# Hand-cranked pasta machine with built-in cutters

**Who and why**
- Home cooks who make fresh pasta once a week and want sheets and noodles from one machine, with no cutter attachment to store.

**What it must do**
- Roll dough into sheets at least 130 mm wide.
- Offer five or more thickness settings. The thinnest sheet is 0.6 mm or less as it leaves the machine; the thickest setting opens to 4.5 mm or more.
- Cut sheets up to 1.5 mm thick into three noodle widths: 2 to 3, 4 to 5, and 7 to 9 mm.
- One cook feeds and cranks alone, and takes the noodles by hand as they come out.

**Loads and handling**
- Stiff dough asks up to 4 N·m at the driven roller. The hand force at the handle stays under 50 N.
- The thickness is changed with one hand, with 20 N or less, and does not creep.
- The machine stands at the worktop's edge, with the handle beyond it. It must not tip or slide while cranked.
- It must also hold on rough or jointed worktops up to 45 mm thick. Table clamps in this trade have a 10 mm arm.

**Size and mass**
- Without handle and loose parts: 245 mm wide, 230 mm deep and 180 mm high at most.
- 4 kg at most.

**Environment**
- Flour, damp dough and room temperature. Cleaned with a dry brush, never washed. Stuck dough must be reachable with household tools.
- Lubricant stays away from the dough. Food-contact rules apply (EC 1935/2004).

**Business**
- 50,000 a year.
- A middle-priced product: it should look solid, but cost counts on every piece.
- We are a kitchenware maker with moulding, machining, presswork, finishing and assembly. Regular suppliers cover castings, forgings, powder metal, rubber, springs, tube, extrusions, wire and standard hardware.

---

## What the dough and the hand ask

The driven roller takes 4 N·m. I estimate that dough pushes the sheeting rollers apart with 300 N; this is still to be tested. Sheet thickness, cutter clearance and gear mesh all depend on where the bearings sit, so the side plates come first.

## Decisions

**1. Four roller pairs in a row, in C-shaped sides.** Stacking the three cutter pairs under the sheeting rollers at 35.5 mm pitch takes about 131 mm over the gears. Above a 21 mm base, the 180 mm limit then leaves 28 mm for covers, feed and noodles, and upper noodles fall into lower cutters. In a row, each cutter pair drops its noodles into an open throat.

**2. One crank, four sockets.** Gearing all pairs together needs a longer train and turns idle cutters against their combs. Instead the crank plugs into the pair in use. Its 92 mm throw gives 4 / 0.092 = 43 N before friction; below 80 mm it would pass 50 N.

**3. Pressed steel sides.** Two 1.2 mm plates carry the rollers and cutters, except for the adjusting shaft's outer end, which sits in an index plate. Each side plate's bearing holes are pierced together. Five shouldered rods hold the plates 146 mm apart, and a folded cross panel resists racking. A flanged rim stiffens each plate and hides the cover's edge.

**4. A 144 mm working width.** It divides into 60 strips of 2.4 mm, 32 of 4.5 mm or 18 of 8 mm, so one body length serves all cutters.

**5. Tubular sheeting rollers.** Stainless tube of 25 mm with a 21 mm bore bends about 0.006 mm under 300 N spread along it. Solid bar would add mass for nothing. Pressed-in plugs form the ends.

**6. Thickness by one eccentric shaft.** Two separate adjusting screws can leave the rollers out of parallel. Here the front roller spins on an 8 mm shaft keyed into two eccentrics of 2.8 mm throw, so both ends move together. The narrowest gap, 0.2 mm, lies at dead centre, so overturning the knob only opens the rollers. A sprung pin locks the knob in six holes, for 0.2, 0.55, 1.05, 1.7, 3 and 5.1 mm. The dough loads the pin with 300 × 2.8 / 13 = 65 N, or 21 MPa in its 2 mm nose.

**7. Gears at fixed centres.** The rollers' centres move from 25.2 to 30.1 mm. Gears fixed to both rollers would need a module above 2.45 to stay in mesh, which means about ten coarse teeth. Instead the front gear turns on the knob's axis, 28 mm from its partner, and an Oldham slider carries its turn across the 2.8 mm offset. Both gears have 28 teeth of module 1. With all the torque through them, 286 N on 4 mm of face gives about 200 MPa at the tooth root (form factor 0.35).

**8. Interlocking cutters.** Cutters of 17 mm at 16 mm centres overlap by 1 mm, with 0.06 mm beside each land. The grooves are 3 mm deep, which leaves 2 mm between land and opposite floor, enough for the four thinnest settings. Their 16-tooth gears see 500 N on 6 mm, about 280 MPa. The powder grade is still to be chosen, and must bear that in fatigue.

**9. Sprung combs.** Acetal teeth press on the groove floors and lift the strips out. Acetal alone would bow away along 144 mm, so each comb grips a 5 mm square steel bar, which slides out to free it.

**10. Suction under the base.** Weight alone fails. At 4 kg it gives 39 N × 94 mm = 3.7 N·m about the pad's edge, while 43 N at the grip, 93 mm beyond that edge, gives 4.0 N·m. A lever turns an eccentric axle that lifts the middle of a rubber pad by up to 2.8 mm. It stops 10° past dead centre, so the load holds it locked. The estimated pull is 350 N, to be tested. Under that load the axle flexes by about 0.5 mm, so the pad rises less near the lever. Suction fails on rough or jointed tops, so every machine has a bought table clamp in its box. The model leaves it out, because in use it reaches below the worktop. Its 10 mm arm sits in a 10.5 mm hole in the crank plate, and its screw pushes up right below that plate, under tops of 10 to 45 mm. It is ordered with 87 mm between arm and foot, where a 45 mm top takes 83 mm. Rolling dough tips the machine forward, with up to 43 N × 260 mm = 11.2 N·m about the pad's front edge; 93 mm ahead of the clamp, that takes 120 N of pull. Cranking dough back out asks more: with the handle at its highest, 43 N at 213 mm gives 9.2 N·m about the pad's rear edge, only 45 mm behind the clamp. That takes 204 N of pull, or 237 N if friction brings the hand force to 50 N, even without help from the machine's weight; 0.5 N·m on the M8 screw gives about 0.5 / (0.2 × 0.008) = 310 N. The clamp reaches 113 mm from the machine's middle. The crank's arm passes 5.5 mm outside it; 6 mm further in, it would strike. Only the arm is set out, not the grip, so this adds nothing to the tipping moment.

**11. Grease outside, dough inside.** All gears run outside the knob plate, under its cover. The grease and the bearings' oil are food grade. Stainless guards close the top between the roller pairs. A feed tray hooks over the rear rod, so one cook can feed and crank.

## Making 50,000 a year

- **Press tools:** side plates in DC01, chromed; guards, panel and scrapers in stainless strip; index plate and lifter in S355. The strips end in tabs that pass through the plates, so they need no screws. The guards' and panel's tabs are twisted tight; the scrapers' stay straight.
- **Injection moulding:** covers, base, tray, grip and the chromed knob cap in ABS, with walls of about 1.5 to 2.5 mm; combs and bushes in acetal. Bush bores are moulded 0.18 mm oversize, because the plate squeezes them.
- **Press and sinter:** gears and slider in hardened steel; eccentrics and axle block in bronze, whose pores hold oil. Flats or lugs carry the torque, so no gear is pressed on.
- **Turning:** roller tubes in 304 stainless, plugs and cutters in 303; rods in lead-free 11SMn30, which cuts a little slower; shaft, axle and index pin, which dough doesn't reach, in leaded 11SMnPb30; all four nickelled.
- **Die casting:** knob and lever in zinc. The knob's sliding bore is broached.
- **Others:** crank bent from 7 mm rod; comb bars sawn; pad moulded over its steel lifter; springs coiled.
- **Bought:** screws, nuts, washers, standoffs, clip, cross pin, grip screw, table clamp and the front roller's bronze bushes.

## Assembly, built up on the crank plate

1. Press bushes and standoffs into the plates, and plugs into the roller tubes.
2. Bolt the five rods to the crank plate. Stand the panel and guards in it and twist their tabs.
3. Add the drive roller, the shaft with its eccentric, the front roller, the meshed cutter pairs and the scrapers.
4. Lower the knob plate on, fit three nuts and twist the remaining tabs.
5. Add slider, roller gear, front gear, knob eccentric and index plate, then the last two nuts.
6. Lay in the combs from below and push in their bars.
7. Screw on the base with its axle block; add springs, pad, axle with lever, and clip.
8. Fit cutter gears, grease and covers, then knob, spring, washer, screw and cap.
9. Hook on the tray, plug in the crank and pack the clamp.

## Check against the brief

- **Sheet width:** met, 144 mm.
- **Settings:** met, six.
- **Thinnest sheet:** to be tested. The gap is 0.2 mm free. Play in the bushes and eccentrics adds about 0.2 mm under dough, and bending of the shaft and index plate a little more.
- **Thickest setting:** met, 5.1 mm.
- **Noodle widths:** met, 2.4, 4.5 and 8 mm.
- **Sheets of 1.5 mm into the cutters:** met, 2 mm of room.
- **Handle force:** to be tested. Dough alone takes 43 of the 50 N, which leaves 0.6 N·m for friction in bearings and gears. If they take more, the crank needs a longer throw.
- **Changing thickness:** met by calculation for the pull. The spring rate is 2.2 N/mm, so the pull rises from 7 to 13 N over 3 mm, where 20 N is allowed. Turning the knob also bends the front scraper; that force has yet to be worked out. The pin in its hole stops the setting from creeping.
- **One cook, noodles by hand:** tray and open throat provided; to be tried with dough.
- **Size:** met, about 222 × 206 × 161 mm with the knob pulled.
- **Mass:** met, 3.4 kg; the loose clamp adds 0.15 kg.
- **No tipping or sliding:** to be tested on wet and floury worktops.
- **Rough worktops to 45 mm:** to be tested. Weight alone lets the machine tip off the edge, but the clamp fits 45 mm tops and gives 310 N where up to 237 N is needed. Stiff dough must still be cranked on such a top.
- **Cleaning:** met at the cutters with a screwdriver, but freeing a comb means taking off the knob and its cover. The scrapers do not come out; brushing behind them is to be tested.
- **Lubricant and food contact:** to be tested. There are no shaft seals, so the grease and bearing oil are food grade. That doesn't keep them off the dough: the knob plate's 20.5 mm window round the front roller's neck is unsealed, and needs a shield if grease creeps through. Suppliers' declarations under EC 1935/2004 are still to be gathered. The rods cross the space where dough passes, and leaded steel would lie bare wherever their nickel wears, so they are lead-free.
- **Cost:** not costed. Every piece needs a price before tools are ordered.

Three trade-offs remain. Bearing play cuts the roller gears' 2 mm overlap to about 1.8 mm. The crank is a slip fit, kept in by the hand. The grip passes only 17 mm above worktop level, so the crank side must stand at the edge.

design.py (build123d, millimetres) builds the pieces and their assembly, and ends with product, the parts list, where each made piece names the folder of its shop programs. Its other words: bodies: what moves as one, the first standing still; joins: how the copies of a body hold; joints: a tree, each at 0 in the pose drawn; loose: taken away before the rest moves; stops: copies that meet at the end of a range; loops: pins that close a linkage; couples: gears, screws, belts and cables; springs: their two ends; order: each copy with the way it comes from, and how far; show: about six seconds of the product at work; comes_out: pulls right out; along: threaded on before the wire is fixed; bends: pressed aside as the other moves; yearly: how many are made in a year; spec: the ratings, loads, sizes and flows of such a product. Part 1 of 2:

FILE: design.py
"""Hand-cranked pasta machine with three built-in cutters and a suction base.

Pieces of the head are modelled with Z along the machine's width, so that X and Y are those of the side view.
"""
import math

from build123d import *


def polar(radius, angle, origin=(0, 0)):
    return origin[0] + radius * math.cos(math.radians(angle)), origin[1] + radius * math.sin(math.radians(angle))


# Sides
WIDTH = 144
INNER = WIDTH / 2 + 1  # inner faces of the plates
FLOAT = 0.1  # end float of what lies between them
BODY_END = INNER - FLOAT
BASE_TOP = 21
PLATE_T, RIM, RIM_R = 1.21, 6, 1.8
OUTER = INNER + PLATE_T
CROWN = (-8, 160.5)
CORNERS = [((86.5, 150), 47), ((62.5, BASE_TOP), 6.5), ((-57.5, BASE_TOP), 6.5), ((-57.5, 40.5), 10.5),
           ((6.5, 45), 26), ((6.5, 94.5), 26), ((-127.5, 106.5), 20), ((-127.5, 145), 21)]  # (corner, radius), from the top rear
FOOT, FOOT_SPAN = 12.5, (-48, 53)  # the rim is wider where it stands on the base
BOLT_X, BOLT_Y, BOLT_HOLE = 81, (-35, 40), 4.5
COVER, COVER_WALL, COVER_R = 15, 2, 8.5
COVER_INSET, COVER_EDGE, COVER_BOTTOM = PLATE_T + 0.2, 3.7, BASE_TOP + 0.3  # its edge lies inside the rim
PORT_D, PORT_DEPTH = 15, 6
CLAMP_AT, CLAMP_HOLE = (21, 43.5), 10.5  # takes the 10 mm arm of a table clamp
COVER_SCREWS, SCREW_SINK = [(-75.5, 139.5), (3.5, 41.5)], 1
STANDOFF_D, STANDOFF_L = 4.2, 10  # M3 self-clinching standoffs take the cover screws

# Sheeting rollers and their setting
ROLLER_D, ROLLER_BORE, SEAT_D, SEAT_L = 25, 21, 21.5, 12
TIGHT, BUSH_TIGHT = 0.03, 0.09  # interference of metal seats, and of the acetal bushes
DRIVE_AT, SHEET_TILT = (45, 120.5), -20
GAPS, THROW = (0.2, 0.55, 1.05, 1.7, 3, 5.1), 2.8  # dough opens the bearings by 0.2 more; the first four sheets fit the cutters
SPAN = ROLLER_D + GAPS[0] + THROW  # from the drive roller's axis to the knob's
SETTINGS = [math.degrees(math.acos(round((SPAN ** 2 + THROW ** 2 - (ROLLER_D + gap) ** 2) / (2 * SPAN * THROW), 6))) for gap in GAPS]
FRONT_AT, KNOB_AT = polar(THROW - SPAN, SHEET_TILT, DRIVE_AT), polar(-SPAN, SHEET_TILT, DRIVE_AT)
BUSHES, PLAY = {"Bush": 12, "Small bush": 9}, 0.15  # bores
JOURNAL_D, SMALL_JOURNAL_D = (bore - PLAY for bore in BUSHES.values())
BUSH_WALL, BUSH_FLANGE, BUSH_FLANGE_T, BUSH_END = 1.5, 1, 0.8, 76
BUSH_OVERSIZE = 0.18  # of the bores as moulded; the chromed plate closes them by 0.12, which leaves 0.21 of play
SHAFT_D, SHAFT_FLATS, SHAFT_HOLE, STEM_D = 7.96, 6, 8.4, 5.9
LINER_BORE, LINER_D, LINER_L = 8, 12, 8  # ISO 2795 bronze bushes in the front roller

# Gears. The front gear turns on the knob's axis, at fixed centres, and drives its roller through an Oldham slider.
MODULE, BACKLASH, GEAR_END, CUTTER_GEAR_W, ROLLER_GEAR_W = 1, 0.12, 82.5, 6, 5
ROLLER_TEETH, ROLLER_GEAR_X = round(SPAN / MODULE), GEAR_END - ROLLER_GEAR_W
GEAR_SEAT, GEAR_FLATS, KEY_PLAY = 8, 6, 0.03  # the other gears slip on two flats; play on each side
NECK_D, NECK_FLATS, NECK_END, WINDOW_D = 14, 10.2, ROLLER_GEAR_X - 0.15, 20.5
SLIDER_X, SLIDER_T, SLIDER_R, SLIDER_PLAY = NECK_END - 3, 3, 15.2, 0.05
SPACER_D, SPACER_L = 12, 1  # the roller gear's hub; its teeth stay 0.6 off the slider with all end float taken up
LUG_W, LUG_IN, LUG_H = 2.8, 10.4, 2.8  # a lug is as wide as the pitch at the tooth roots

# Eccentrics, index plate and knob
INDEX_X, INDEX_T, INDEX_D, INDEX_R = 84.1, 1.52, 35, 13
KNOB_X, KNOB_L, PULL = 88.5, 27, 3
ECC_HOLE, ECC_PLAY, ECC_FLANGE, ECC_L, ECC_NOSE, COLLAR_T = 17, 0.1, 20.5, 6, 2, 1.4
SHAFT_SHOULDER = -WIDTH / 2 - 0.3
SHAFT_START = SHAFT_SHOULDER - ECC_L + 0.1
TAP_DEPTH, TAP_DRILLED = 11, 14
ARM_ANGLES, ARM_W, ARM_REACH, ARM_BEND, ARM_HOLE_AT, ARM_END, ARM_R = (145, 250), 14, 20.3, 1.5, 29, 35, 4
PIN_D, PIN_L, PIN_ANGLE, NOSE_D, NOSE_L, NOSE_LEAD, PIN_HOLE, PIN_SLOT = 3, 12, 70, 2, 2.5, 0.6, 2.1, 4.6
OVERRUN = math.degrees((PIN_SLOT - NOSE_D) / 2 / INDEX_R)  # the knob's stops lie this far past its first and last setting
INDEX_RISE = INDEX_X - OUTER
INDEX_ANGLES = [SHEET_TILT + PIN_ANGLE - angle for angle in SETTINGS]
INDEX_HOLES = [polar(INDEX_R, angle) for angle in INDEX_ANGLES]
SKIRT_R, SKIRT_L, WAIST_R, WAIST_AT, LIP_R = 15.5, 9, 12.5, 18, 14.5
KEY_L, SPRING_SEAT, KNOB_FLOOR, CAP_D, CAP_T = 7.5, 10, 16, 25, 2.5
KNOB_PLAY, BROACH_STOCK, CORE_DRAFT = 0.06, 0.25, 2  # on each side of the knob's sliding bore; plating leaves 0.08 of play in all
PIN_AT, PIN_X = polar(INDEX_R, PIN_ANGLE), INDEX_X - NOSE_LEAD - 0.1
PIN_DEPTH = PIN_X + PIN_L - KNOB_X + 1
LEG_ANGLE, LEG_W, LEG_IN, LEG_OUT, LEG_BARB = 100, 4, 7.9, 9.3, 0.6  # the cap's two snap legs
KEY_END, STEM_END = KNOB_X + KEY_L, KNOB_X + KNOB_FLOOR + PULL
KNOB_SPRING = dict(wire=0.8, outer=8.5, active_coils=3.5, free_length=12, fitted_length=KNOB_FLOOR + PULL - SPRING_SEAT)

# Tie rods. Their spigots locate the plates, and those of the two index rods the index plate as well.
ROD_D, ROD_THREAD, ROD_PITCH, ROD_END, RELIEF_D, RELIEF_W = 8, 5, 0.8, 82, 3.8, 1.3
SPIGOT_D, ROD_HOLE, FOOT_HOLE = 5.98, 6.05, 6.02
SPIGOTS = {"Tie rod": (1.1, 1.1), "Index rod": (1.1, 2.5)}  # lengths on the crank and knob side
TRAY_ROD = (66, 129)
TIE_RODS, INDEX_RODS = [TRAY_ROD, (52, 33), (-116, 127)], [polar(ARM_HOLE_AT, angle, KNOB_AT) for angle in ARM_ANGLES]
RODS = TIE_RODS + INDEX_RODS

# Cutters
CUTS = {"Fine": 2.4, "Medium": 4.5, "Wide": 8}
CUTTER_D, ROOT_D, CENTRES, SIDE_PLAY = 17, 11, 16, 0.06  # square lands shear a sheet of up to 2 mm
FIRST_NIP, PAIR_PITCH, CUT_TILT = (-20.5, 133), 35.5, 5
CUTTER_END, TEETH, CUTTER_GEAR_X = WIDTH / 2, round(CENTRES / MODULE), GEAR_END - CUTTER_GEAR_W

# Combs, about their cutter's axis: springy teeth on a channel that grips a square steel bar
COMB_ANGLE, TOOTH_T, TOOTH_L, TOOTH_TIP, PRELOAD, COMB_WALL = 205, 1.2, 9, 0.4, 0.4, 1.6
NIBS, NIB_PITCH, NIB_R, NIB_GRIP = 5, 32, 1, 0.25
BAR, BAR_END, BAR_MITRE, BAR_HOLE = 5, 83, 30, 5.1  # the bars lie between pads in the covers, and slide out to free a comb
BAR_LEAD = BAR * math.tan(math.radians(BAR_MITRE))
BAR_AT = (ROOT_D / 2 + 1 - BAR / 2, TOOTH_L + COMB_WALL + BAR / 2)

# Crank and its sockets
CRANK_D, CRANK_THROW, CRANK_BEND, CRANK_ARM, CRANK_POSE = 7, 92, 14, -122, 4  # the arm passes outside the table clamp
SOCKET_END, SOCKET_D, SOCKET_DEPTH, SLOT_W, SLOT_DEPTH = -82, 7.2, 16, 3.5, 5.5
CRANK_TIP, CROSS_PIN = SOCKET_END + SOCKET_DEPTH - 1, 3
CROSS_PIN_X = SOCKET_END + SLOT_DEPTH - CROSS_PIN / 2
GRIP_X, GRIP_L, GRIP_R, GRIP_NOSE_R, GRIP_WALL = -142, 77, 10, 8.2, 1.6
RIBS, RIB_H, RIB_SPAN = 8, 1.1, (23, 67)
GRIP_WEB, SHOULDER_L, CRANK_TAP, CRANK_DRILLED = 30, 2.5, 7, 10  # for an M3 shoulder screw
CRANK_END = GRIP_X - GRIP_WEB

# Tray, about the rod that it hooks on
TRAY_TILT, TRAY_W, TRAY_T, TRAY_RISE, TRAY_FRONT, TRAY_BACK, TRAY_SIDE = -5, 143, 1.8, 11.5, -12.5, 90.5, 9.5
HOOK_SLOT, HOOK_W, HOOK_DROP, HEEL_DROP = ROD_D + 0.4, 14, 4, 27
PANEL_T, PANEL_LIP, PANEL_BEND, PANEL_DROP = 0.76, 10, 1.5, 18  # the tray's heels lean on this panel
PANEL_START = (HOOK_SLOT / 2 - 0.05 - PANEL_LIP - PANEL_BEND - PANEL_T, -PANEL_DROP)

# Folded strips: the middle line starts at start; legs are flat, bends turn left; tabs are (leg, distance along it)
GUARD_T, TAB_W, TAB_L, TAB_LEAD, TWIST, TAB_SLOT = 0.46, 3, 3.5, 0.8, 45, (3.15, 1.25)  # tabs are twisted tight in their slots
STRIPS = {
    "Rear guard": dict(t=GUARD_T, start=(38.5, 138.5), heading=26, legs=[12, 8], bends=[-90], radius=2, tabs=[(0, 5), (1, 4.5)]),
    "Middle guard": dict(t=GUARD_T, start=(-19, 146), heading=33, legs=[7.5, 7, 11.5], bends=[-33, -14], radius=11, tabs=[(0, 3.5), (2, 7)]),
    "Cutter guard": dict(t=GUARD_T, start=(-33, 13), heading=27, legs=[9, 9], bends=[-54], radius=11, tabs=[(0, 4), (1, 5)]),
    "Nose guard": dict(t=GUARD_T, start=(-99, 139.5), heading=172, legs=[8, 6], bends=[170], radius=13.5, tabs=[(0, 3.5), (1, 3)]),
    "Cross panel": dict(t=PANEL_T, start=PANEL_START, heading=0, legs=[PANEL_LIP, 52, PANEL_LIP], bends=[-90, -90], radius=PANEL_BEND, tabs=[(0, 3.5), (2, 6.5)]),
    "Scraper": dict(t=0.3, start=polar(ROLLER_D / 2 + 0.14, 255), heading=-30, legs=[20, 16], bends=[100], radius=1.3, tabs=[(1, 3), (1, 13.5)],
                    lean=(1, -1)),  # its roller lies inside the bend, and leans each tab on one side of its slot
}
TWISTED = [name for name in STRIPS if "lean" not in STRIPS[name]]

# Base
BASE_Y, BASE_L, BASE_W, BULGE, BASE_R, BASE_WALL, BASE_DRAFT = -3, 207, 151, 5.5, 18, 2.5, 6
PAD_L, PAD_W, PAD_R, PAD_T, PAD_RIM, PAD_DISH = 188, 138, 31, 3, 8, 1
CEILING = BASE_TOP - BASE_WALL
AXLE_Z, AXLE_THROW, LOCKED, OVER_CENTRE, LIFT = 11.3, 1.4, 180, 10, 2.8  # the lift draws about 0.4 bar, or 350 N
AXLE_AT = polar(AXLE_THROW, 270 + OVER_CENTRE)  # the axle lies off the lever's axis; its far pin lies on it
AXLE_D, AXLE_PIN, AXLE_SEAT = 6, 3.1, 4.5
HUB_D, BEARING_X = 10.5, 88
CRADLE_X, BLOCK_W, BLOCK_T = -82.5, 7, 5  # the far pin runs in a bronze block, which the crank plate's foot shuts in
LEVER_X, LEVER_W, LEVER_L, LEVER_T, LEVER_R, LEVER_KNEE, LEVER_RISE, STOP_Y = 104, 9, 42, 4.5, 7.5, 24, 6.5, 20
AXLE_X, AXLE_END, HUB_X = CRADLE_X + 0.2, LEVER_X + LEVER_W, BEARING_X + 0.8
AXLE_START, AXLE_CONE = CRADLE_X - BLOCK_T + 0.3, AXLE_D / 2 + AXLE_THROW - AXLE_PIN / 2
CLIP_GROOVE, CLIP_W, CLIP_SLOT = 5, 0.75, (2, 14)  # groove for a DIN 6799 clip, and its way in, under the knob cover
CLIP_X = BEARING_X - CLIP_W - 0.1
EAR_X, EAR_W, EAR_TOP, EAR_R, YOKE_L, YOKE_W = 72, 22, 15.5, 1, LIFT + 0.4, AXLE_D + 0.2
LIFTER_W, LIFTER_T, LIFTER_BEND, LIFTER_Z, FLANGE_TOP = 42, 1.52, 1.5, 2.2, 11
BED_TOP, BED_LAP, KEY_HOLE, KEY_GRID = 5.4, 1.5, 8, (17, 22, 8, 2)  # the rubber closes over the lifter, round its edge and through its holes
STUDS, STUD_D, RIB_Y = [(0, 11), (0, -11)], 7, 25
PAD_SPRING = dict(wire=0.8, outer=9, active_coils=5, free_length=18, fitted_length=CEILING - BED_TOP)

UP = (Align.CENTER, Align.CENTER, Align.MIN)

# Places in the side view
SHEETER = Pos(*DRIVE_AT) * Rot(0, 0, SHEET_TILT)
PAIRS = [Pos(*polar(-k * PAIR_PITCH, CUT_TILT, FIRST_NIP)) * Rot(0, 0, CUT_TILT) for k in range(len(CUTS))]
HOOK = Pos(*TRAY_ROD) * Rot(0, 0, TRAY_TILT)
REAR, FRONT, FLIP = Pos(CENTRES / 2, 0), Pos(-CENTRES / 2, 0), Rot(0, 180, 0)
COMBS = [[pair * side * REAR * Rot(0, 0, COMB_ANGLE) for side in (Pos(), FLIP)] for pair in PAIRS]
STRIP_PLACES = {"Rear guard": [Pos()], "Middle guard": [Pos()], "Cutter guard": PAIRS[:2], "Nose guard": [Pos()], "Cross panel": [HOOK],
                "Scraper": [SHEETER, SHEETER * Pos(THROW - SPAN, 0) * FLIP]}


def xy(place):
    return place.position.X, place.position.Y


DRIVE_CUTTERS, DRIVEN_CUTTERS = ([xy(pair * side) for pair in PAIRS] for side in (REAR, FRONT))
PORTS = [DRIVE_AT, CLAMP_AT, *DRIVE_CUTTERS]
BEARINGS = {"Bush": [(-1, DRIVE_AT), (1, DRIVE_AT), *((-1, point) for point in DRIVE_CUTTERS)],  # (side, place)
            "Small bush": [*((-1, point) for point in DRIVEN_CUTTERS), *((1, point) for point in DRIVE_CUTTERS + DRIVEN_CUTTERS)]}


def middle_line(strip):
    """Legs and bends of a folded strip, in turn."""
    with BuildLine():
        edges = [PolarLine(strip["start"], strip["legs"][0], strip["heading"])]
        for angle, leg in zip(strip["bends"], strip["legs"][1:]):
            bend = JernArc(edges[-1] @ 1, edges[-1] % 1, strip["radius"] + strip["t"] / 2, angle)
            edges += [bend, Line(bend @ 1, bend @ 1 + (bend % 1) * leg)]
    return edges


def tab_places(strip):
    legs = middle_line(strip)[::2]
    return [Pos(legs[k] @ (along / strip["legs"][k])) * Rot(0, 0, strip["heading"] + sum(strip["bends"][:k])) for k, along in strip["tabs"]]


def make_strip(name, twisted=True):
    """The scraper's tabs stay straight."""
    strip = STRIPS[name]
    line, tabs = middle_line(strip), tab_places(strip)
    with BuildPart() as tab:
        with BuildSketch(Plane.XY.offset(INNER)) as root:
            Rectangle(TAB_W, strip["t"])
        extrude(amount=-1)
        if twisted and name in TWISTED:
            add(Solid.extrude_linear_with_rotation(root.sketch.face(), (0, 0, INNER), (0, 0, TAB_L), TWIST))
        else:
            extrude(root.sketch, TAB_L)
        with Locations((0, 0, INNER + TAB_L)):
            Cone(TAB_W / 2 - TAB_LEAD + 2 * TAB_L, TAB_W / 2 - TAB_LEAD, 2 * TAB_L, align=(Align.CENTER, Align.CENTER, Align.MAX), mode=Mode.INTERSECT)
    with BuildPart() as part:
        with BuildSketch():
            trace(line, line_width=strip["t"])
        extrude(amount=BODY_END, both=True)
        with Locations(*tabs):
            add([tab.part, FLIP * tab.part])
    return part.part


def side_outline(inset=0, below=0):
    """The C-shaped side; below carries its rear and front edges on past the base."""
    (top, _), (heel, _), (toe, _) = CORNERS[:3]
    corners = list(CORNERS)
    if below:
        lean = (top[0] - heel[0]) / (top[1] - heel[1])
        corners[1:3] = [((heel[0] - lean * below, heel[1] - below), below / 2), ((toe[0], toe[1] - below), below / 2)]
    with BuildSketch() as outline:
        with BuildLine():
            Polyline(*(point for point, _ in corners))
            ThreePointArc(corners[-1][0], CROWN, corners[0][0])
        make_face()
        for point, radius in corners:
            fillet(outline.vertices().sort_by_distance((*point, 0))[0], radius)
        if inset:
            offset(amount=-inset)
    return outline.sketch


def pan(outline, z0, z1, radius, end):
    """The outline as a slab, rounded at its lower (0) or upper (-1) face."""
    with BuildPart() as part:
        extrude(Pos(0, 0, z0) * outline, z1 - z0, dir=(0, 0, 1))
        fillet(part.edges().group_by(Axis.Z)[end], radius)
    return part.part


def plate_holes(side):
    """Round holes (place, diameter) of the crank-side (-1) or knob-side (1) plate."""
    holes = [(KNOB_AT, WINDOW_D if side > 0 else ECC_HOLE)] + [(CLAMP_AT, CLAMP_HOLE)] * (side < 0)
    holes += [(point, BUSHES[name] + 2 * BUSH_WALL) for name in BUSHES for s, point in BEARINGS[name] if s == side]
    return holes + [(point, ROD_HOLE) for point in RODS] + [(point, STANDOFF_D) for point in COVER_SCREWS]


def plate_slots():
    """The corners of each slot: for the combs' bars, and for the strips' tabs."""
    slots = [(place * Pos(*BAR_AT), (BAR_HOLE, BAR_HOLE)) for pair in COMBS for place in pair]
    for name, strip in STRIPS.items():
        for tab, lean in zip(tab_places(strip), strip.get("lean", (0, 0))):
            slots += [(place * tab * Pos(0, lean * (TAB_SLOT[1] - strip["t"] - 0.02) / 2), TAB_SLOT) for place in STRIP_PLACES[name]]
    return [[xy(place * Pos(x * w / 2, y * h / 2)) for x, y in ((-1, -1), (1, -1), (1, 1), (-1, 1))] for place, (w, h) in slots]


def make_plate(side):
    holes, slots = plate_holes(side), plate_slots()
    outside, inside = pan(side_outline(), 0, FOOT, RIM_R + PLATE_T, 0), pan(side_outline(PLATE_T), PLATE_T, FOOT + 1, RIM_R, 0)
    with BuildPart() as part:
        add(outside)
        add(inside, mode=Mode.SUBTRACT)
        with BuildSketch(Plane.XZ.offset(-BASE_TOP)):  # the rim is trimmed all round, but for the foot
            with Locations((sum(FOOT_SPAN) / 2, RIM)):
                Rectangle(400, FOOT, align=(Align.CENTER, Align.MIN))
                Trapezoid(FOOT_SPAN[1] - FOOT_SPAN[0], FOOT - RIM, 45, align=(Align.CENTER, Align.MIN), mode=Mode.SUBTRACT)
        extrude(amount=2 * PLATE_T, both=True, mode=Mode.SUBTRACT)
        with Locations((0, BASE_TOP + 2 * PLATE_T, RIM)):
            Box(400, 400, FOOT, align=(Align.CENTER, Align.MIN, Align.MIN), mode=Mode.SUBTRACT)
        with BuildSketch():
            for point, diameter in holes:
                with Locations(point):
                    Circle(diameter / 2)
            for slot in slots:
                with BuildLine():
                    Polyline(*slot, close=True)
                make_face()
        extrude(amount=2 * PLATE_T, both=True, mode=Mode.SUBTRACT)
        with Locations(*((y, BASE_TOP, BOLT_X - INNER) for y in BOLT_Y)):
            Cylinder(BOLT_HOLE / 2, 4 * PLATE_T, rotation=(90, 0, 0), mode=Mode.SUBTRACT)
    return part.part if side > 0 else mirror(part.part, Plane.XY)


def cover_body(inset):
    """The cover's outside, or with inset its room; it is open toward the base."""
    return pan(side_outline(COVER_INSET + inset, 30), COVER_EDGE - inset, COVER - inset, COVER_R - inset, -1)


def cover_notch():
    """Clears the rim's lower corners."""
    return Pos(0, BASE_TOP) * Box(200, 2 * CORNERS[1][1], 2 * RIM + 0.4)


def cover_ports():
    return [Pos(*point, COVER - PORT_DEPTH) * Cone(PORT_D / 2 - 0.15, PORT_D / 2, PORT_DEPTH, align=UP) for point in PORTS]

def make_cover(side):
    outside, room, notch, ports = cover_body(0), cover_body(COVER_WALL), cover_notch(), cover_ports()
    pad_z = BAR_END + 0.3 - INNER
    with BuildPart() as part:
        add(outside)
        add([room, notch], mode=Mode.SUBTRACT)
        split(bisect_by=Plane.XZ.offset(-COVER_BOTTOM), keep=Keep.BOTTOM)
        with Locations(*((*point, STANDOFF_L) for point in COVER_SCREWS)):
            Cone(4, 4.2, COVER - STANDOFF_L - 1, align=UP)
        with Locations(*((*point, COVER) for point in COVER_SCREWS)):
            CounterBoreHole(1.7, 3.1, SCREW_SINK, COVER)
        with Locations(*((*xy(place * Pos(BAR_AT[0] - BAR / 2 + 0.5, BAR_AT[1])), pad_z) for pair in COMBS for place in pair)):
            Cone(1, 1.1, COVER - COVER_WALL - pad_z + 0.5, align=UP)
        if side < 0:
            with Locations(*((*point, COVER - PORT_DEPTH) for point in PORTS)):
                Cone(PORT_D / 2 + 1, PORT_D / 2 + 1.4, PORT_DEPTH - 1, align=UP)
            add(ports, mode=Mode.SUBTRACT)
        else:  # the slot's ends stop the knob's pin; a tick for each setting; rings keep the gears on
            with BuildSketch(Plane.XY.offset(COVER)):
                with Locations(KNOB_AT):
                    Circle(ECC_HOLE / 2 + 0.8)
                    SlotArc(Edge.make_circle(INDEX_R, start_angle=INDEX_ANGLES[-1], end_angle=INDEX_ANGLES[0]), PIN_SLOT)
            extrude(amount=-COVER_WALL, mode=Mode.SUBTRACT)
            with Locations(*(Pos(*polar(SKIRT_R + 3, angle, KNOB_AT), COVER) * Rot(0, 0, angle) for angle in INDEX_ANGLES)):
                Box(3, 1, 0.6, mode=Mode.SUBTRACT)
            ring_z, ring_r = GEAR_END + 0.4 - INNER, GEAR_SEAT / 2 + 0.5
            with Locations(*((*point, ring_z) for point in (DRIVE_AT, *DRIVE_CUTTERS, *DRIVEN_CUTTERS))):
                Cone(ring_r + 1.1, ring_r + 1.2, COVER - COVER_WALL - ring_z, align=UP)
                Cone(ring_r, ring_r - 0.1, COVER - COVER_WALL - ring_z, align=UP, mode=Mode.SUBTRACT)
    return part.part if side > 0 else mirror(part.part, Plane.XY)

def turned(*outline):
    """A solid of revolution about Z from (diameter, z) points."""
    with BuildPart() as part:
        with BuildSketch(Plane.XZ):
            with BuildLine():
                Polyline(*((d / 2, z) for d, z in outline), close=True)
            make_face()
        revolve()
    return part.part


def drilled(diameter, depth):
    """A blind hole from z = 0 up, with the drill's point."""
    return turned((0, 0), (diameter, 0), (diameter, depth), (0, depth + diameter / 2 / math.tan(math.radians(59))))


def socket():
    bore = drilled(SOCKET_D, SOCKET_DEPTH)
    with BuildPart() as part:
        add(bore)
        Box(ROLLER_D, SLOT_W, SLOT_DEPTH, align=UP)
    return Pos(0, 0, SOCKET_END) * part.part


def flatted(diameter, flats, play=0):
    """A round section with two flats, square to X."""
    with BuildSketch() as sketch:
        Circle(diameter / 2 + play)
        Rectangle(flats + 2 * play, 2 * diameter, mode=Mode.INTERSECT)
    return sketch.sketch


def flats(across, start, end):
    """What two flats take off a shaft."""
    return [Pos(s * (across / 2 + 5), 0, start) * Box(10, 20, end - start, align=UP) for s in (1, -1)]


def make_rod(name):
    ends = []
    for s, spigot in zip((-1, 1), SPIGOTS[name]):
        neck, thread = INNER + spigot, INNER + spigot + RELIEF_W
        steps = [(ROD_D, INNER), (SPIGOT_D, INNER), (SPIGOT_D, neck), (RELIEF_D, neck), (RELIEF_D, thread), (ROD_THREAD, thread),
                 (ROD_THREAD, ROD_END - 0.4), (ROD_THREAD - 0.8, ROD_END), (0, ROD_END)]
        ends += [(d, s * z) for d, z in steps][::s]
    return turned(*ends)


def make_roller_tube():
    half = [(ROLLER_D, WIDTH / 2), (SEAT_D, WIDTH / 2), (SEAT_D, WIDTH / 2 - SEAT_L), (ROLLER_BORE, WIDTH / 2 - SEAT_L)]
    return turned(*half, *((d, -z) for d, z in reversed(half)))


def plug_steps(kind):
    """(diameter, length) from a roller plug's inner end outward."""
    outer = {"Socket": [(JOURNAL_D, -SOCKET_END - WIDTH / 2)], "Gear": [(JOURNAL_D, ROLLER_GEAR_X - WIDTH / 2), (GEAR_SEAT, ROLLER_GEAR_W)],
             "Neck": [(NECK_D, NECK_END - WIDTH / 2)], "Plain": []}
    return [(SEAT_D + TIGHT, SEAT_L), *outer[kind]]


PLUG_FLATS = {"Gear": (GEAR_FLATS, ROLLER_GEAR_X - WIDTH / 2, GEAR_END - WIDTH / 2), "Neck": (NECK_FLATS, SLIDER_X - 0.2 - WIDTH / 2, NECK_END - WIDTH / 2)}


def make_plug(kind):
    """Its shoulder lies at z = 0, flush with the tube's end."""
    crank_socket, milled = FLIP * Pos(0, 0, WIDTH / 2) * socket(), flats(*PLUG_FLATS[kind]) if kind in PLUG_FLATS else []
    with BuildPart() as part:
        z = -SEAT_L
        for diameter, length in plug_steps(kind):
            with Locations((0, 0, z)):
                Cylinder(diameter / 2, length, align=UP)
            z += length
        ends = part.edges().filter_by(GeomType.CIRCLE).group_by(Axis.Z)
        chamfer(ends[0] + ends[-1], 0.4)
        if kind in ("Neck", "Plain"):
            Hole(SHAFT_HOLE / 2)
            with Locations((0, 0, -SEAT_L)):
                Cylinder(LINER_D / 2, LINER_L + 2, align=UP, mode=Mode.SUBTRACT)
        if kind != "Plain":
            add(milled or crank_socket, mode=Mode.SUBTRACT)
    return part.part


def make_bush(bore):
    """Tight in the plate; its flange lies between the plate and the roller's shoulder."""
    hole, end = bore + 2 * BUSH_WALL, BUSH_END - INNER
    inside, seat, flange = bore + BUSH_OVERSIZE, hole + BUSH_TIGHT, hole + 2 * BUSH_FLANGE
    return turned((inside, -BUSH_FLANGE_T), (flange, -BUSH_FLANGE_T), (flange, 0), (seat, 0), (seat, end - 1), (hole - 0.6, end), (inside, end))


def gear(teeth, width, bore):
    """A spur gear with 20 degree involute teeth, round the sketch of its bore."""
    pitch = MODULE * teeth / 2
    base, root = pitch * math.cos(math.radians(20)), pitch - 1.25 * MODULE
    involute = lambda r: math.tan(math.acos(base / r)) - math.acos(base / r)
    half = lambda r: math.degrees((math.pi * MODULE - BACKLASH) / 4 / pitch + involute(pitch) - involute(r))
    flank = [polar(root - 0.25, half(base)), *(polar(r, half(r)) for r in (max(base, pitch - 0.7 * MODULE), pitch + 0.2 * MODULE, pitch + MODULE))]
    other = [(x, -y) for x, y in flank]
    with BuildSketch() as tooth:
        with BuildLine():
            Polyline(flank[1], flank[0], other[0], other[1])
            ThreePointArc(*other[1:])
            Line(other[3], flank[3])
            ThreePointArc(*flank[1:])
        make_face()
    with BuildPart() as part:
        with BuildSketch() as wheel:
            Circle(root)
            with PolarLocations(0, teeth):
                add(tooth.sketch)
            fillet(wheel.vertices().filter_by(lambda v: abs(math.hypot(v.X, v.Y) - root) < 0.01 and abs(v.Y) > 0.01), 0.3 * MODULE)
            add(bore, mode=Mode.SUBTRACT)
        extrude(amount=width)
    return part.part


def make_roller_gear():
    """Its hub bears on the plug's shoulder, and spaces the teeth off the slider."""
    bore = flatted(GEAR_SEAT, GEAR_FLATS, KEY_PLAY)
    wheel = gear(ROLLER_TEETH, ROLLER_GEAR_W - SPACER_L, bore)
    with BuildPart() as part:
        Cylinder(SPACER_D / 2, SPACER_L, align=UP)
        extrude(bore, SPACER_L, mode=Mode.SUBTRACT)
        with Locations((0, 0, SPACER_L)):
            add(wheel)
    return part.part


def make_cutter_gear():
    return gear(TEETH, CUTTER_GEAR_W, flatted(GEAR_SEAT, GEAR_FLATS, KEY_PLAY))


def make_front_gear():
    """Runs on the knob eccentric; two lugs on its inner face drive the slider.

    Each lug runs out into one tooth, so that its punch lies against the die and leaves no web outside it in the toothed punch.
    """
    wheel = gear(ROLLER_TEETH, ROLLER_GEAR_W, Circle(ECC_HOLE / 2))
    with BuildPart() as part:
        add(wheel)
        with BuildSketch():
            with PolarLocations(LUG_IN, 2):
                RectangleRounded(SLIDER_R, LUG_W, 0.4, align=(Align.MIN, Align.CENTER))
            add(wheel.faces().sort_by(Axis.Z)[0], mode=Mode.INTERSECT)
        extrude(amount=-LUG_H)
    return part.part


def make_slider():
    """Its notches slide along X on the front gear's lugs, and the roller's flatted neck along Y in its window."""
    with BuildPart() as part:
        with BuildSketch():
            Circle(SLIDER_R)
            RectangleRounded(NECK_FLATS + 2 * SLIDER_PLAY, NECK_D + 2 * THROW + 0.4, 2, mode=Mode.SUBTRACT)
            with PolarLocations(LUG_IN - THROW - 0.2, 2):
                RectangleRounded(10, LUG_W + 2 * SLIDER_PLAY, 0.6, align=(Align.MIN, Align.CENTER), mode=Mode.SUBTRACT)
        extrude(amount=SLIDER_T)
    return part.part


def keyway(play=KEY_PLAY):
    """Takes the inner shaft's flatted end, off the knob's axis."""
    return Pos(THROW, 0) * flatted(SHAFT_D, SHAFT_FLATS, play)


SHAFT_KEYS = [(SHAFT_START, SHAFT_SHOULDER), (ROLLER_GEAR_X, KEY_END)]


def make_inner_shaft():
    bar = turned((0, SHAFT_START), (SHAFT_D, SHAFT_START), (SHAFT_D, KEY_END), (STEM_D, KEY_END), (STEM_D, STEM_END), (0, STEM_END))
    tapped, milled = drilled(3.3, TAP_DRILLED) + Cylinder(2, TAP_DEPTH, align=UP), [flat for span in SHAFT_KEYS for flat in flats(SHAFT_FLATS, *span)]
    with BuildPart() as part:
        add(bar)
        add(milled, mode=Mode.SUBTRACT)
        with Locations(Pos(0, 0, SHAFT_START), Pos(0, 0, STEM_END) * FLIP):
            add(tapped, mode=Mode.SUBTRACT)
    return part.part


def eccentric(length, flange_z, flange_t):
    key = keyway()
    with BuildPart() as part:
        Cylinder((ECC_HOLE - ECC_PLAY) / 2, length, align=UP)
        with Locations((0, 0, flange_z)):
            Cylinder(ECC_FLANGE / 2, flange_t, align=UP)
        extrude(key, length, mode=Mode.SUBTRACT)
    return part.part


def make_eccentric():
    return eccentric(ECC_L, 0, ECC_L - ECC_NOSE)


def make_knob_eccentric():
    """Its collar lies between the front gear and the index plate."""
    return eccentric(KNOB_X - ROLLER_GEAR_X, ROLLER_GEAR_W + 0.1, COLLAR_T)


def make_index_pin():
    return turned((0, 0), (NOSE_D - 2 * NOSE_LEAD, 0), (NOSE_D, NOSE_LEAD), (NOSE_D, NOSE_L), (PIN_D, NOSE_L), (PIN_D, PIN_L), (0, PIN_L))


def make_index_plate():
    """A bridge over the front gear; its feet sit on the spigots of the index rods."""
    with BuildPart() as arm:
        with BuildSketch(Plane.XZ):
            with BuildLine() as line:
                leg = ARM_REACH + INDEX_T / 2
                FilletPolyline((0, INDEX_RISE + INDEX_T / 2), (leg, INDEX_RISE + INDEX_T / 2), (leg, INDEX_T / 2), (ARM_END, INDEX_T / 2), radius=ARM_BEND + INDEX_T / 2)
            trace(line.line, line_width=INDEX_T)
        extrude(amount=ARM_W / 2, both=True)
        fillet(arm.edges().filter_by(Axis.Z).group_by(Axis.X)[-1], ARM_R)
        with Locations((ARM_HOLE_AT, 0)):
            Hole(FOOT_HOLE / 2)
    with BuildPart() as part:
        with Locations((0, 0, INDEX_RISE)):
            Cylinder(INDEX_D / 2, INDEX_T, align=UP)
        with Locations(*(Rot(0, 0, angle) for angle in ARM_ANGLES)):
            add(arm.part)
        Hole(ECC_HOLE / 2)
        with Locations(*INDEX_HOLES):
            Hole(PIN_HOLE / 2)
    return part.part


def knob_rooms():
    """What is cored out of the knob from its inner and from its outer end."""
    key = keyway(KNOB_PLAY - BROACH_STOCK)
    hollow = turned((0, 0), (2 * SKIRT_R - 4, 0), (2 * SKIRT_R - 4.6, SKIRT_L - 0.5), (2 * WAIST_R - 2.6, KNOB_FLOOR - 2), (0, KNOB_FLOOR - 2))
    mouth = turned((0, KNOB_FLOOR), (2 * WAIST_R - 4.4, KNOB_FLOOR), (CAP_D - 2.5, KNOB_L - CAP_T), (CAP_D, KNOB_L - CAP_T), (CAP_D, KNOB_L), (0, KNOB_L))
    pocket = turned((0, SPRING_SEAT), (9, SPRING_SEAT), (9.6, KNOB_FLOOR), (0, KNOB_FLOOR))
    with BuildPart() as inner:
        add(hollow)
        with Locations((THROW, 0)):
            Cone(6, 6.5, KNOB_FLOOR, align=UP, mode=Mode.SUBTRACT)
        with Locations(PIN_AT):
            Cone(2.8, 3.3, KNOB_FLOOR, align=UP, mode=Mode.SUBTRACT)
            Cone(PIN_D / 2 - 0.2, PIN_D / 2 - 0.35, PIN_DEPTH - 1, align=UP)
        extrude(key, SPRING_SEAT, taper=CORE_DRAFT)
        with BuildSketch(Plane.XY.offset(KNOB_FLOOR - 2)):  # windows for the cap's legs
            with PolarLocations(LEG_OUT + 0.1, 2, LEG_ANGLE):
                Rectangle(LEG_OUT - LEG_IN + LEG_BARB + 0.3, LEG_W + 0.4, align=(Align.MAX, Align.CENTER))
        extrude(amount=2, taper=1)
    return inner.part, mouth + Pos(THROW, 0) * pocket


def make_knob(machined=True):
    """Its sliding bore is broached through to the spring's pocket."""
    rooms, key, pin_hole = knob_rooms(), keyway(KNOB_PLAY), drilled(PIN_D - TIGHT, PIN_DEPTH)
    with BuildPart() as part:
        with BuildSketch(Plane.XZ):
            with BuildLine():
                Polyline((LIP_R, KNOB_L - 1.5), (LIP_R, KNOB_L), (0, KNOB_L), (0, 0), (SKIRT_R, 0), (SKIRT_R, SKIRT_L))
                ThreePointArc((SKIRT_R, SKIRT_L), (WAIST_R, WAIST_AT), (LIP_R, KNOB_L - 1.5))
            make_face()
        revolve()
        with BuildSketch():  # pointer
            with Locations(Pos(*polar(SKIRT_R - 0.8, PIN_ANGLE)) * Rot(0, 0, PIN_ANGLE)):
                RegularPolygon(2.4, 4)
        extrude(amount=SKIRT_L)
        add(rooms, mode=Mode.SUBTRACT)
        if machined:
            extrude(key, SPRING_SEAT, mode=Mode.SUBTRACT)
            with Locations(PIN_AT):
                add(pin_hole, mode=Mode.SUBTRACT)
    return part.part


def make_knob_cap():
    """Two legs snap under the knob's floor; a blade in the notch prises it off."""
    catch = KNOB_FLOOR - 2 - (KNOB_L - CAP_T) - 0.1
    tip = catch - 3
    with BuildPart() as part:
        with BuildSketch(Plane.XZ):
            Polygon((LEG_IN - 0.2, 0), (LEG_IN + 0.1, tip), (LEG_OUT - 0.4, tip), (LEG_OUT + LEG_BARB, catch - 0.8), (LEG_OUT + LEG_BARB, catch - 0.4),
                    (LEG_OUT, catch), (LEG_OUT, 0), align=None)
        extrude(amount=LEG_W, both=True)
        with BuildSketch(Plane.YZ):
            Trapezoid(LEG_W + 0.2, -tip, 89, rotation=180, align=(Align.CENTER, Align.MIN))
        extrude(amount=CAP_D, mode=Mode.INTERSECT)
        mirror(about=Plane.YZ)
        Cone(CAP_D / 2 - 0.1, CAP_D / 2 - 0.15, CAP_T, align=UP)
        with Locations((0, -CAP_D / 2 - 1)):
            Cone(2.4, 2.5, CAP_T, align=UP, mode=Mode.SUBTRACT)
    return part.part


def grooves(cut, driven):
    """(from, to) of each groove; a drive cutter begins with a land, and its partner with a groove."""
    starts = [-WIDTH / 2 + (2 * k + (not driven)) * cut for k in range(round(WIDTH / cut / 2))]
    return [(z - SIDE_PLAY / 2, z + cut + SIDE_PLAY / 2) for z in starts]


def cutter_ends(driven):
    """(diameter, z) steps from the body's two faces outward: crank side, then knob side."""
    crank = [(SMALL_JOURNAL_D, -BUSH_END - 1)] if driven else [(JOURNAL_D, SOCKET_END)]
    return crank, [(SMALL_JOURNAL_D, CUTTER_GEAR_X), (GEAR_SEAT, GEAR_END)]


def make_cutter(cut, driven):
    crank_socket, milled = socket(), flats(GEAR_FLATS, CUTTER_GEAR_X, GEAR_END)
    with BuildPart() as part:
        with BuildSketch(Plane.XZ) as half:
            Rectangle(CUTTER_D / 2, 2 * CUTTER_END, align=(Align.MIN, Align.CENTER))
            for diameter, end in sum(cutter_ends(driven), []):
                with Locations((0, end / 2)):
                    Rectangle(diameter / 2, abs(end), align=(Align.MIN, Align.CENTER))
            for start, end in grooves(cut, driven):
                start, end = (math.copysign(CUTTER_END, z) if abs(z) > WIDTH / 2 else z for z in (start, end))
                with Locations((ROOT_D / 2, start)):
                    Rectangle(CUTTER_D, end - start, align=Align.MIN, mode=Mode.SUBTRACT)
            ends = half.vertices().filter_by(lambda v: v.X > 0).group_by(Axis.Y)
            chamfer(ends[0] + ends[-1], 0.4)
        revolve()
        add(milled, mode=Mode.SUBTRACT)
        if not driven:
            add(crank_socket, mode=Mode.SUBTRACT)
    return part.part


def comb_channel():
    """The room for the bar; nibs on the outer jaw press it against the inner one."""
    with BuildPart() as part:
        with BuildSketch(Plane.YZ.offset(BAR_AT[0] - BAR / 2)):
            with Locations((BAR_AT[1] - BAR / 2, 0)):
                Rectangle(BAR + 0.1, 2 * INNER, align=(Align.MIN, Align.CENTER))
            with Locations((BAR_AT[1] + BAR / 2 + NIB_R - NIB_GRIP, 0)):
                with GridLocations(0, NIB_PITCH, 1, NIBS):
                    Circle(NIB_R, mode=Mode.SUBTRACT)
        extrude(amount=2 * BAR)
    return part.part


def make_comb(cut):
    """The chisel tips are drawn into the groove floors by their preload."""
    back, face, tip, channel = ROOT_D / 2, ROOT_D / 2 + TOOTH_T, ROOT_D / 2 - PRELOAD, comb_channel()
    with BuildPart() as part:
        with BuildSketch(Plane.YZ.offset(back)) as spine:
            with Locations((BAR_AT[1], 0)):
                Rectangle(BAR + 2 * COMB_WALL, 2 * CUTTER_END)
        extrude(amount=TOOTH_T)
        extrude(spine.sketch, BAR_AT[0] - BAR / 2 - COMB_WALL - back, taper=1)
        add(channel, mode=Mode.SUBTRACT)
        with BuildSketch():
            Polygon((tip, 0), (tip + TOOTH_TIP, 0), (tip + TOOTH_T, TOOTH_T - TOOTH_TIP), (face, TOOTH_L), (back, TOOTH_L), align=None)
        tooth = extrude(amount=cut / 2 - 0.2, both=True, mode=Mode.PRIVATE)
        with Locations(*((0, 0, (start + end) / 2) for start, end in grooves(cut, False))):
            add(tooth)
    return part.part


def make_comb_bar():
    """It is pushed in from the knob side, mitre first, once the frame is closed."""
    with BuildPart() as part:
        with BuildSketch(Plane.XZ):
            Polygon((-BAR / 2, -BAR_END), (BAR / 2, BAR_LEAD - BAR_END), (BAR / 2, BAR_END), (-BAR / 2, BAR_END), align=None)
        extrude(amount=BAR / 2, both=True)
    return part.part


def make_crank():
    tapped = drilled(2.5, CRANK_DRILLED) + Cylinder(1.5, CRANK_TAP, align=UP)
    with BuildPart() as part:
        with BuildLine(Plane.XZ):
            FilletPolyline((0, CRANK_TIP), (0, CRANK_ARM), (CRANK_THROW, CRANK_ARM), (CRANK_THROW, CRANK_END), radius=CRANK_BEND)
        with BuildSketch(Plane.XY.offset(CRANK_TIP)):
            Circle(CRANK_D / 2)
        sweep()
        ends = part.edges().filter_by(GeomType.CIRCLE).group_by(Axis.Z)
        chamfer(ends[0] + ends[-1], 0.5)
        with Locations((0, 0, CROSS_PIN_X)):
            Cylinder(CROSS_PIN / 2, 2 * CRANK_D, rotation=(0, 90, 0), mode=Mode.SUBTRACT)
        with Locations((CRANK_THROW, 0, CRANK_END)):
            add(tapped, mode=Mode.SUBTRACT)
    return part.part


def grip_radius(z):
    return GRIP_NOSE_R + (GRIP_R - GRIP_NOSE_R) * z / RIB_SPAN[1]


def grip_rooms():
    """The crank's room, where four ribs bear on the rod, and the open end."""
    web, bore = GRIP_WEB + SHOULDER_L - 0.3, GRIP_NOSE_R - GRIP_WALL
    with BuildPart() as nose:
        Cone(bore, bore - 0.3, GRIP_WEB, align=UP)
        with PolarLocations(bore, 4):
            with Locations(Rot(90, 0, 0)):
                Wedge(bore, GRIP_WEB, 1.1, 0, -0.28, bore, 1.38, align=(Align.CENTER, Align.MIN, Align.CENTER), mode=Mode.SUBTRACT)
        Cone(CRANK_D / 2 + 0.38, CRANK_D / 2 + 0.1, GRIP_WEB, align=UP)
    return nose.part, turned((0, GRIP_WEB), (4.3, GRIP_WEB), (4.3, web), (2 * (grip_radius(web) - GRIP_WALL), web), (2 * GRIP_R - 3, GRIP_L), (0, GRIP_L))

def make_grip():
    rooms = grip_rooms()
    body = turned((0, 0), (2 * GRIP_NOSE_R, 0), (2 * GRIP_R, RIB_SPAN[1]), (2 * GRIP_R - 0.4, GRIP_L), (0, GRIP_L))
    with BuildPart() as rib:
        for z in RIB_SPAN:
            with BuildSketch(Plane.XY.offset(z)):
                Circle(grip_radius(z) + RIB_H)
                Rectangle(2 * GRIP_R, 0.56 * grip_radius(z) + z / 80, align=(Align.MIN, Align.CENTER), mode=Mode.INTERSECT)
        loft()
    with BuildPart() as part:
        add(body)
        fillet(part.edges().sort_by(Axis.Z)[0], 1)
        with PolarLocations(0, RIBS):
            add(rib.part)
        add(rooms, mode=Mode.SUBTRACT)
    return part.part


def make_tray():
    """Each cheek hooks over the rear tie rod, and its heel leans on the cross panel."""
    slot, top, half = HOOK_SLOT / 2, TRAY_RISE + TRAY_SIDE, TRAY_W / 2
    with BuildPart() as part:
        with BuildSketch(Plane.ZY.offset(-TRAY_BACK)):  # the channel and its cheeks, with draft
            with BuildLine():
                Polyline((0, TRAY_RISE), (half - 2.7, TRAY_RISE), (half - 2.3, -HEEL_DROP), (half - 0.4, -HEEL_DROP), (half, TRAY_RISE),
                         (half - 0.2, top), (half - TRAY_T, top), (half - TRAY_T - 0.2, TRAY_RISE + TRAY_T), (0, TRAY_RISE + TRAY_T), close=True)
            make_face()
            mirror(about=Plane.YZ)
        extrude(amount=TRAY_BACK - TRAY_FRONT)
        with BuildSketch() as side:
            with BuildLine():
                Polyline((TRAY_FRONT, TRAY_RISE), (TRAY_FRONT, TRAY_RISE + TRAY_T), (TRAY_FRONT + 0.5, top), (TRAY_BACK - 4, top), (TRAY_BACK, TRAY_RISE + TRAY_T), (TRAY_BACK, TRAY_RISE),
                         (HOOK_W, TRAY_RISE), (HOOK_W - 0.2, 0), (HOOK_W - 4.5, -HEEL_DROP), (slot + 0.05, -HEEL_DROP), (slot - 0.2, 0))
                RadiusArc((slot - 0.2, 0), (0.2 - slot, 0), 0.2 - slot)
                Polyline((0.2 - slot, 0), (-slot, -HOOK_DROP), (-slot - 3, -HOOK_DROP), (-slot - 3.5, TRAY_RISE), (TRAY_FRONT, TRAY_RISE))
            make_face()
            for corner in ((TRAY_FRONT, top), (HOOK_W, TRAY_RISE)):
                fillet(side.vertices().sort_by_distance((*corner, 0))[0], 4)
        extrude(amount=TRAY_W, both=True, mode=Mode.INTERSECT)
    return part.part


def base_body(inset):
    """The base's outside, or with inset its room: a barrel in plan, with a rounded top edge."""
    x, y = BASE_L / 2 - BULGE - inset, BASE_W / 2 - BULGE - inset
    with BuildPart() as part:
        with BuildSketch(Plane.XY.offset(PAD_T)) as plan:
            with BuildLine():
                for s in (1, -1):
                    ThreePointArc((s * x, -y), (s * (x + BULGE), 0), (s * x, y))
                    ThreePointArc((-x, s * y), (0, s * (y + BULGE)), (x, s * y))
            make_face()
            fillet(plan.vertices(), BASE_R - inset)
        extrude(amount=BASE_TOP - PAD_T - inset, dir=(0, 0, 1))
        draft(part.faces().filter_by(GeomType.CYLINDER), Plane.XY.offset(PAD_T), BASE_DRAFT)
        fillet(part.edges().group_by(Axis.Z)[-1], 3.5 - inset)
    return part.part

def block_outline(play=0):
    """The axle's bearing block, about the lever's axis."""
    radius, top = BLOCK_W / 2 + play, BASE_TOP - AXLE_Z - 0.1 + play
    with BuildSketch() as sketch:
        with BuildLine():
            Polyline((-radius, 0), (-radius - 0.2, top), (radius + 0.2, top), (radius, 0))
            ThreePointArc((radius, 0), (0, -radius), (-radius, 0))
        make_face()
    return sketch.sketch


def make_axle_block():
    outline = block_outline()
    with BuildPart() as part:
        extrude(outline, BLOCK_T, dir=(0, 0, 1))
        Hole(AXLE_PIN / 2 + 0.05)
    return part.part


def axle_rooms():
    """The bore for the lever's hub, and the cradle for the bearing block, which opens upward under the crank cover."""
    cradle = extrude(Plane.YZ.offset(CRADLE_X + 0.1) * Pos(0, AXLE_Z) * block_outline(0.1), BLOCK_T + 0.2, dir=(-1, 0, 0))
    return Plane.YZ.offset(BEARING_X) * Pos(0, AXLE_Z) * Cone(HUB_D / 2 + 0.1, HUB_D / 2 + 0.25, LEVER_X - BEARING_X, align=UP), cradle


def make_base():
    outside, room, bearings = base_body(0), base_body(BASE_WALL), axle_rooms()
    ceiling, rib, ring_x = Plane.XY.offset(CEILING).rotated((180, 0, 0)), 1.8, PAD_L / 2 - 3
    with BuildPart() as part:
        add(outside)
        add(room, mode=Mode.SUBTRACT)
        with BuildSketch(ceiling):  # this ring presses the pad's rim on the counter, and carries both bearings
            RectangleRounded(2 * ring_x, PAD_W - 6, PAD_R - 3)
            offset(amount=-rib, mode=Mode.SUBTRACT)
            with Locations((BEARING_X, 0)):
                Rectangle(BASE_L / 2 - BASE_WALL - BEARING_X, HUB_D + 4, align=(Align.MIN, Align.CENTER))
        extrude(amount=CEILING - PAD_T, taper=0.6)
        with BuildSketch(ceiling):  # two long ribs, and the cradle with its rib
            with Locations((0, RIB_Y), (0, -RIB_Y)):
                Rectangle(2 * ring_x - 2, 1.5)
            with Locations((CRADLE_X, 0)):
                Rectangle(ring_x + CRADLE_X - 1, BLOCK_W + 5, align=(Align.MAX, Align.CENTER))
                Rectangle(BASE_L / 2 + CRADLE_X - BASE_WALL, rib, align=(Align.MAX, Align.CENTER))
        extrude(amount=CEILING - AXLE_Z + BLOCK_W / 2 + BASE_WALL, taper=0.6)
        with BuildSketch(ceiling):  # the guides of the lifter's ears
            for x, y in ((1, 1), (1, -1), (-1, 1), (-1, -1)):
                with Locations((x * (EAR_X + ring_x - 5) / 2, y * (EAR_W / 2 + 0.2 + rib / 2))):
                    Rectangle(ring_x - EAR_X + 3, rib)
                with Locations((x * (EAR_X + 0.25 + rib / 2), y * (EAR_W / 2 - 1.5))):
                    Rectangle(rib, 4)
        extrude(amount=CEILING - BED_TOP - LIFT - 0.5, taper=0.6)
        with Locations(*((*point, CEILING - 3) for point in STUDS)):
            Cylinder(PAD_SPRING["outer"] / 2 + 1.5, 3, align=UP)
            Cylinder(PAD_SPRING["outer"] / 2 + 0.3, 3, align=UP, mode=Mode.SUBTRACT)
        with BuildSketch(Plane.XY.offset(PAD_T)):  # the lever's stops
            with Locations((LEVER_X + 0.5, STOP_Y), (LEVER_X + 0.5, -STOP_Y)):
                Rectangle(6, 3)
        extrude(amount=AXLE_Z - LEVER_T / 2 - PAD_T, taper=1)
        add(bearings, mode=Mode.SUBTRACT)
        with Locations((BEARING_X, 0, CEILING)):
            Box(*CLIP_SLOT, BASE_WALL, align=(Align.MAX, Align.CENTER, Align.MIN), mode=Mode.SUBTRACT)
        with Locations(*((s * BOLT_X, y - BASE_Y, BASE_TOP) for s in (1, -1) for y in BOLT_Y)):
            Hole(BOLT_HOLE / 2, BASE_WALL)
    return part.part


def make_lifter():
    """A channel with an ear bent up at each end; the axle runs in the ears' slots."""
    middle, bend = LIFTER_Z + LIFTER_T / 2, LIFTER_BEND + LIFTER_T / 2
    with BuildPart() as part:
        for plane, half, top, reach in ((Plane.XZ, EAR_X, EAR_TOP, EAR_W / 2), (Plane.YZ, LIFTER_W / 2, FLANGE_TOP, EAR_X - LIFTER_T - LIFTER_BEND)):
            with BuildSketch(plane):
                with BuildLine() as line:
                    leg = half - LIFTER_T / 2
                    FilletPolyline((-leg, top), (-leg, middle), (leg, middle), (leg, top), radius=bend)
                trace(line.line, line_width=LIFTER_T)
            extrude(amount=reach, both=True)
        fillet(part.edges().filter_by(Axis.X).group_by(Axis.Z)[-1], EAR_R)
        with GridLocations(*KEY_GRID):
            Hole(KEY_HOLE / 2)
        with BuildSketch(Plane.YZ):
            with Locations((0, AXLE_Z + AXLE_AT[1])):
                SlotCenterToCenter(YOKE_L, YOKE_W)
        extrude(amount=EAR_X, both=True, mode=Mode.SUBTRACT)
    return part.part


def make_suction_pad():
    lifter = make_lifter()
    with BuildPart() as part:
        with BuildSketch():
            RectangleRounded(PAD_L, PAD_W, PAD_R)
        extrude(amount=PAD_T)
        with BuildSketch():  # only the rim touches the counter
            RectangleRounded(PAD_L - 2 * PAD_RIM, PAD_W - 2 * PAD_RIM, PAD_R - PAD_RIM)
        extrude(amount=PAD_DISH, taper=45, mode=Mode.SUBTRACT)
        with BuildSketch(Plane.XY.offset(PAD_T)):
            RectangleRounded(2 * (EAR_X + BED_LAP), LIFTER_W + 2 * BED_LAP, 3)
        extrude(amount=BED_TOP - PAD_T, taper=2)
        with Locations(*((*point, BED_TOP) for point in STUDS)):
            Cone(STUD_D / 2, STUD_D / 2 - 0.7, 2, align=UP)
        add(lifter, mode=Mode.SUBTRACT)
    return part.part


def make_axle():
    """The cone behind its far pin leads it through the lifter's ears."""
    seat, reach = AXLE_SEAT + TIGHT, AXLE_PIN + 2 * AXLE_CONE
    bar = turned((0, AXLE_START), (AXLE_D, AXLE_START), (AXLE_D, CLIP_X), (CLIP_GROOVE, CLIP_X), (CLIP_GROOVE, CLIP_X + CLIP_W), (AXLE_D, CLIP_X + CLIP_W),
                 (AXLE_D, HUB_X), (seat, HUB_X), (seat, AXLE_END - 0.4), (seat - 0.8, AXLE_END), (0, AXLE_END))
    waste = turned((AXLE_PIN - 1, AXLE_START), (AXLE_PIN, AXLE_START + 0.5), (AXLE_PIN, AXLE_X), (reach + 1, AXLE_X + AXLE_CONE + 0.5), (reach + 1, AXLE_START))
    with BuildPart() as part:
        add(bar)
        with Locations((0, AXLE_THROW)):
            add(waste, mode=Mode.SUBTRACT)
    return part.part


def lever_core():
    return Pos(*AXLE_AT, HUB_X - LEVER_X) * Cone(AXLE_SEAT / 2 - 0.15, AXLE_SEAT / 2 - 0.6, AXLE_END - HUB_X, align=UP)


def make_lever(bored=True):
    """Its end is cranked, so that a finger gets under it when it is locked."""
    core = lever_core()
    with BuildPart() as part:
        with BuildSketch() as plan:
            Circle(LEVER_R)
            with BuildLine() as arm:
                FilletPolyline((0, 0), (LEVER_KNEE, 0), (LEVER_L - LEVER_T / 2, -LEVER_RISE), radius=8)
            SlotArc(arm.wire(), LEVER_T)
            fillet(plan.vertices().filter_by(lambda v: LEVER_R - 2 < v.X < LEVER_R), 4)
        extrude(amount=LEVER_W, taper=1.5)
        Cone(HUB_D / 2, HUB_D / 2 + 0.15, LEVER_X - HUB_X, align=(Align.CENTER, Align.CENTER, Align.MAX))
        add(core, mode=Mode.SUBTRACT)
        if bored:
            with Locations(AXLE_AT):
                Hole(AXLE_SEAT / 2)
    return part.part


def make_spring(spring):
    inside = spring["outer"] - 2 * spring["wire"]
    return turned((inside, 0), (spring["outer"], 0), (spring["outer"], spring["fitted_length"]), (inside, spring["fitted_length"]))


def make_screw(d, length, head, height):
    """A pan head with a cross recess; the shank points to -z."""
    with BuildPart() as part:
        Cylinder(head / 2, height, align=UP)
        fillet(part.edges().sort_by(Axis.Z)[-1], height * 0.55)
        with Locations((0, 0, -length)):
            Cylinder(d / 2, length, align=UP)
        with Locations(Pos(0, 0, height), Pos(0, 0, height) * Rot(0, 0, 90)):
            Box(head / 2, d / 4, height, mode=Mode.SUBTRACT)
    return part.part
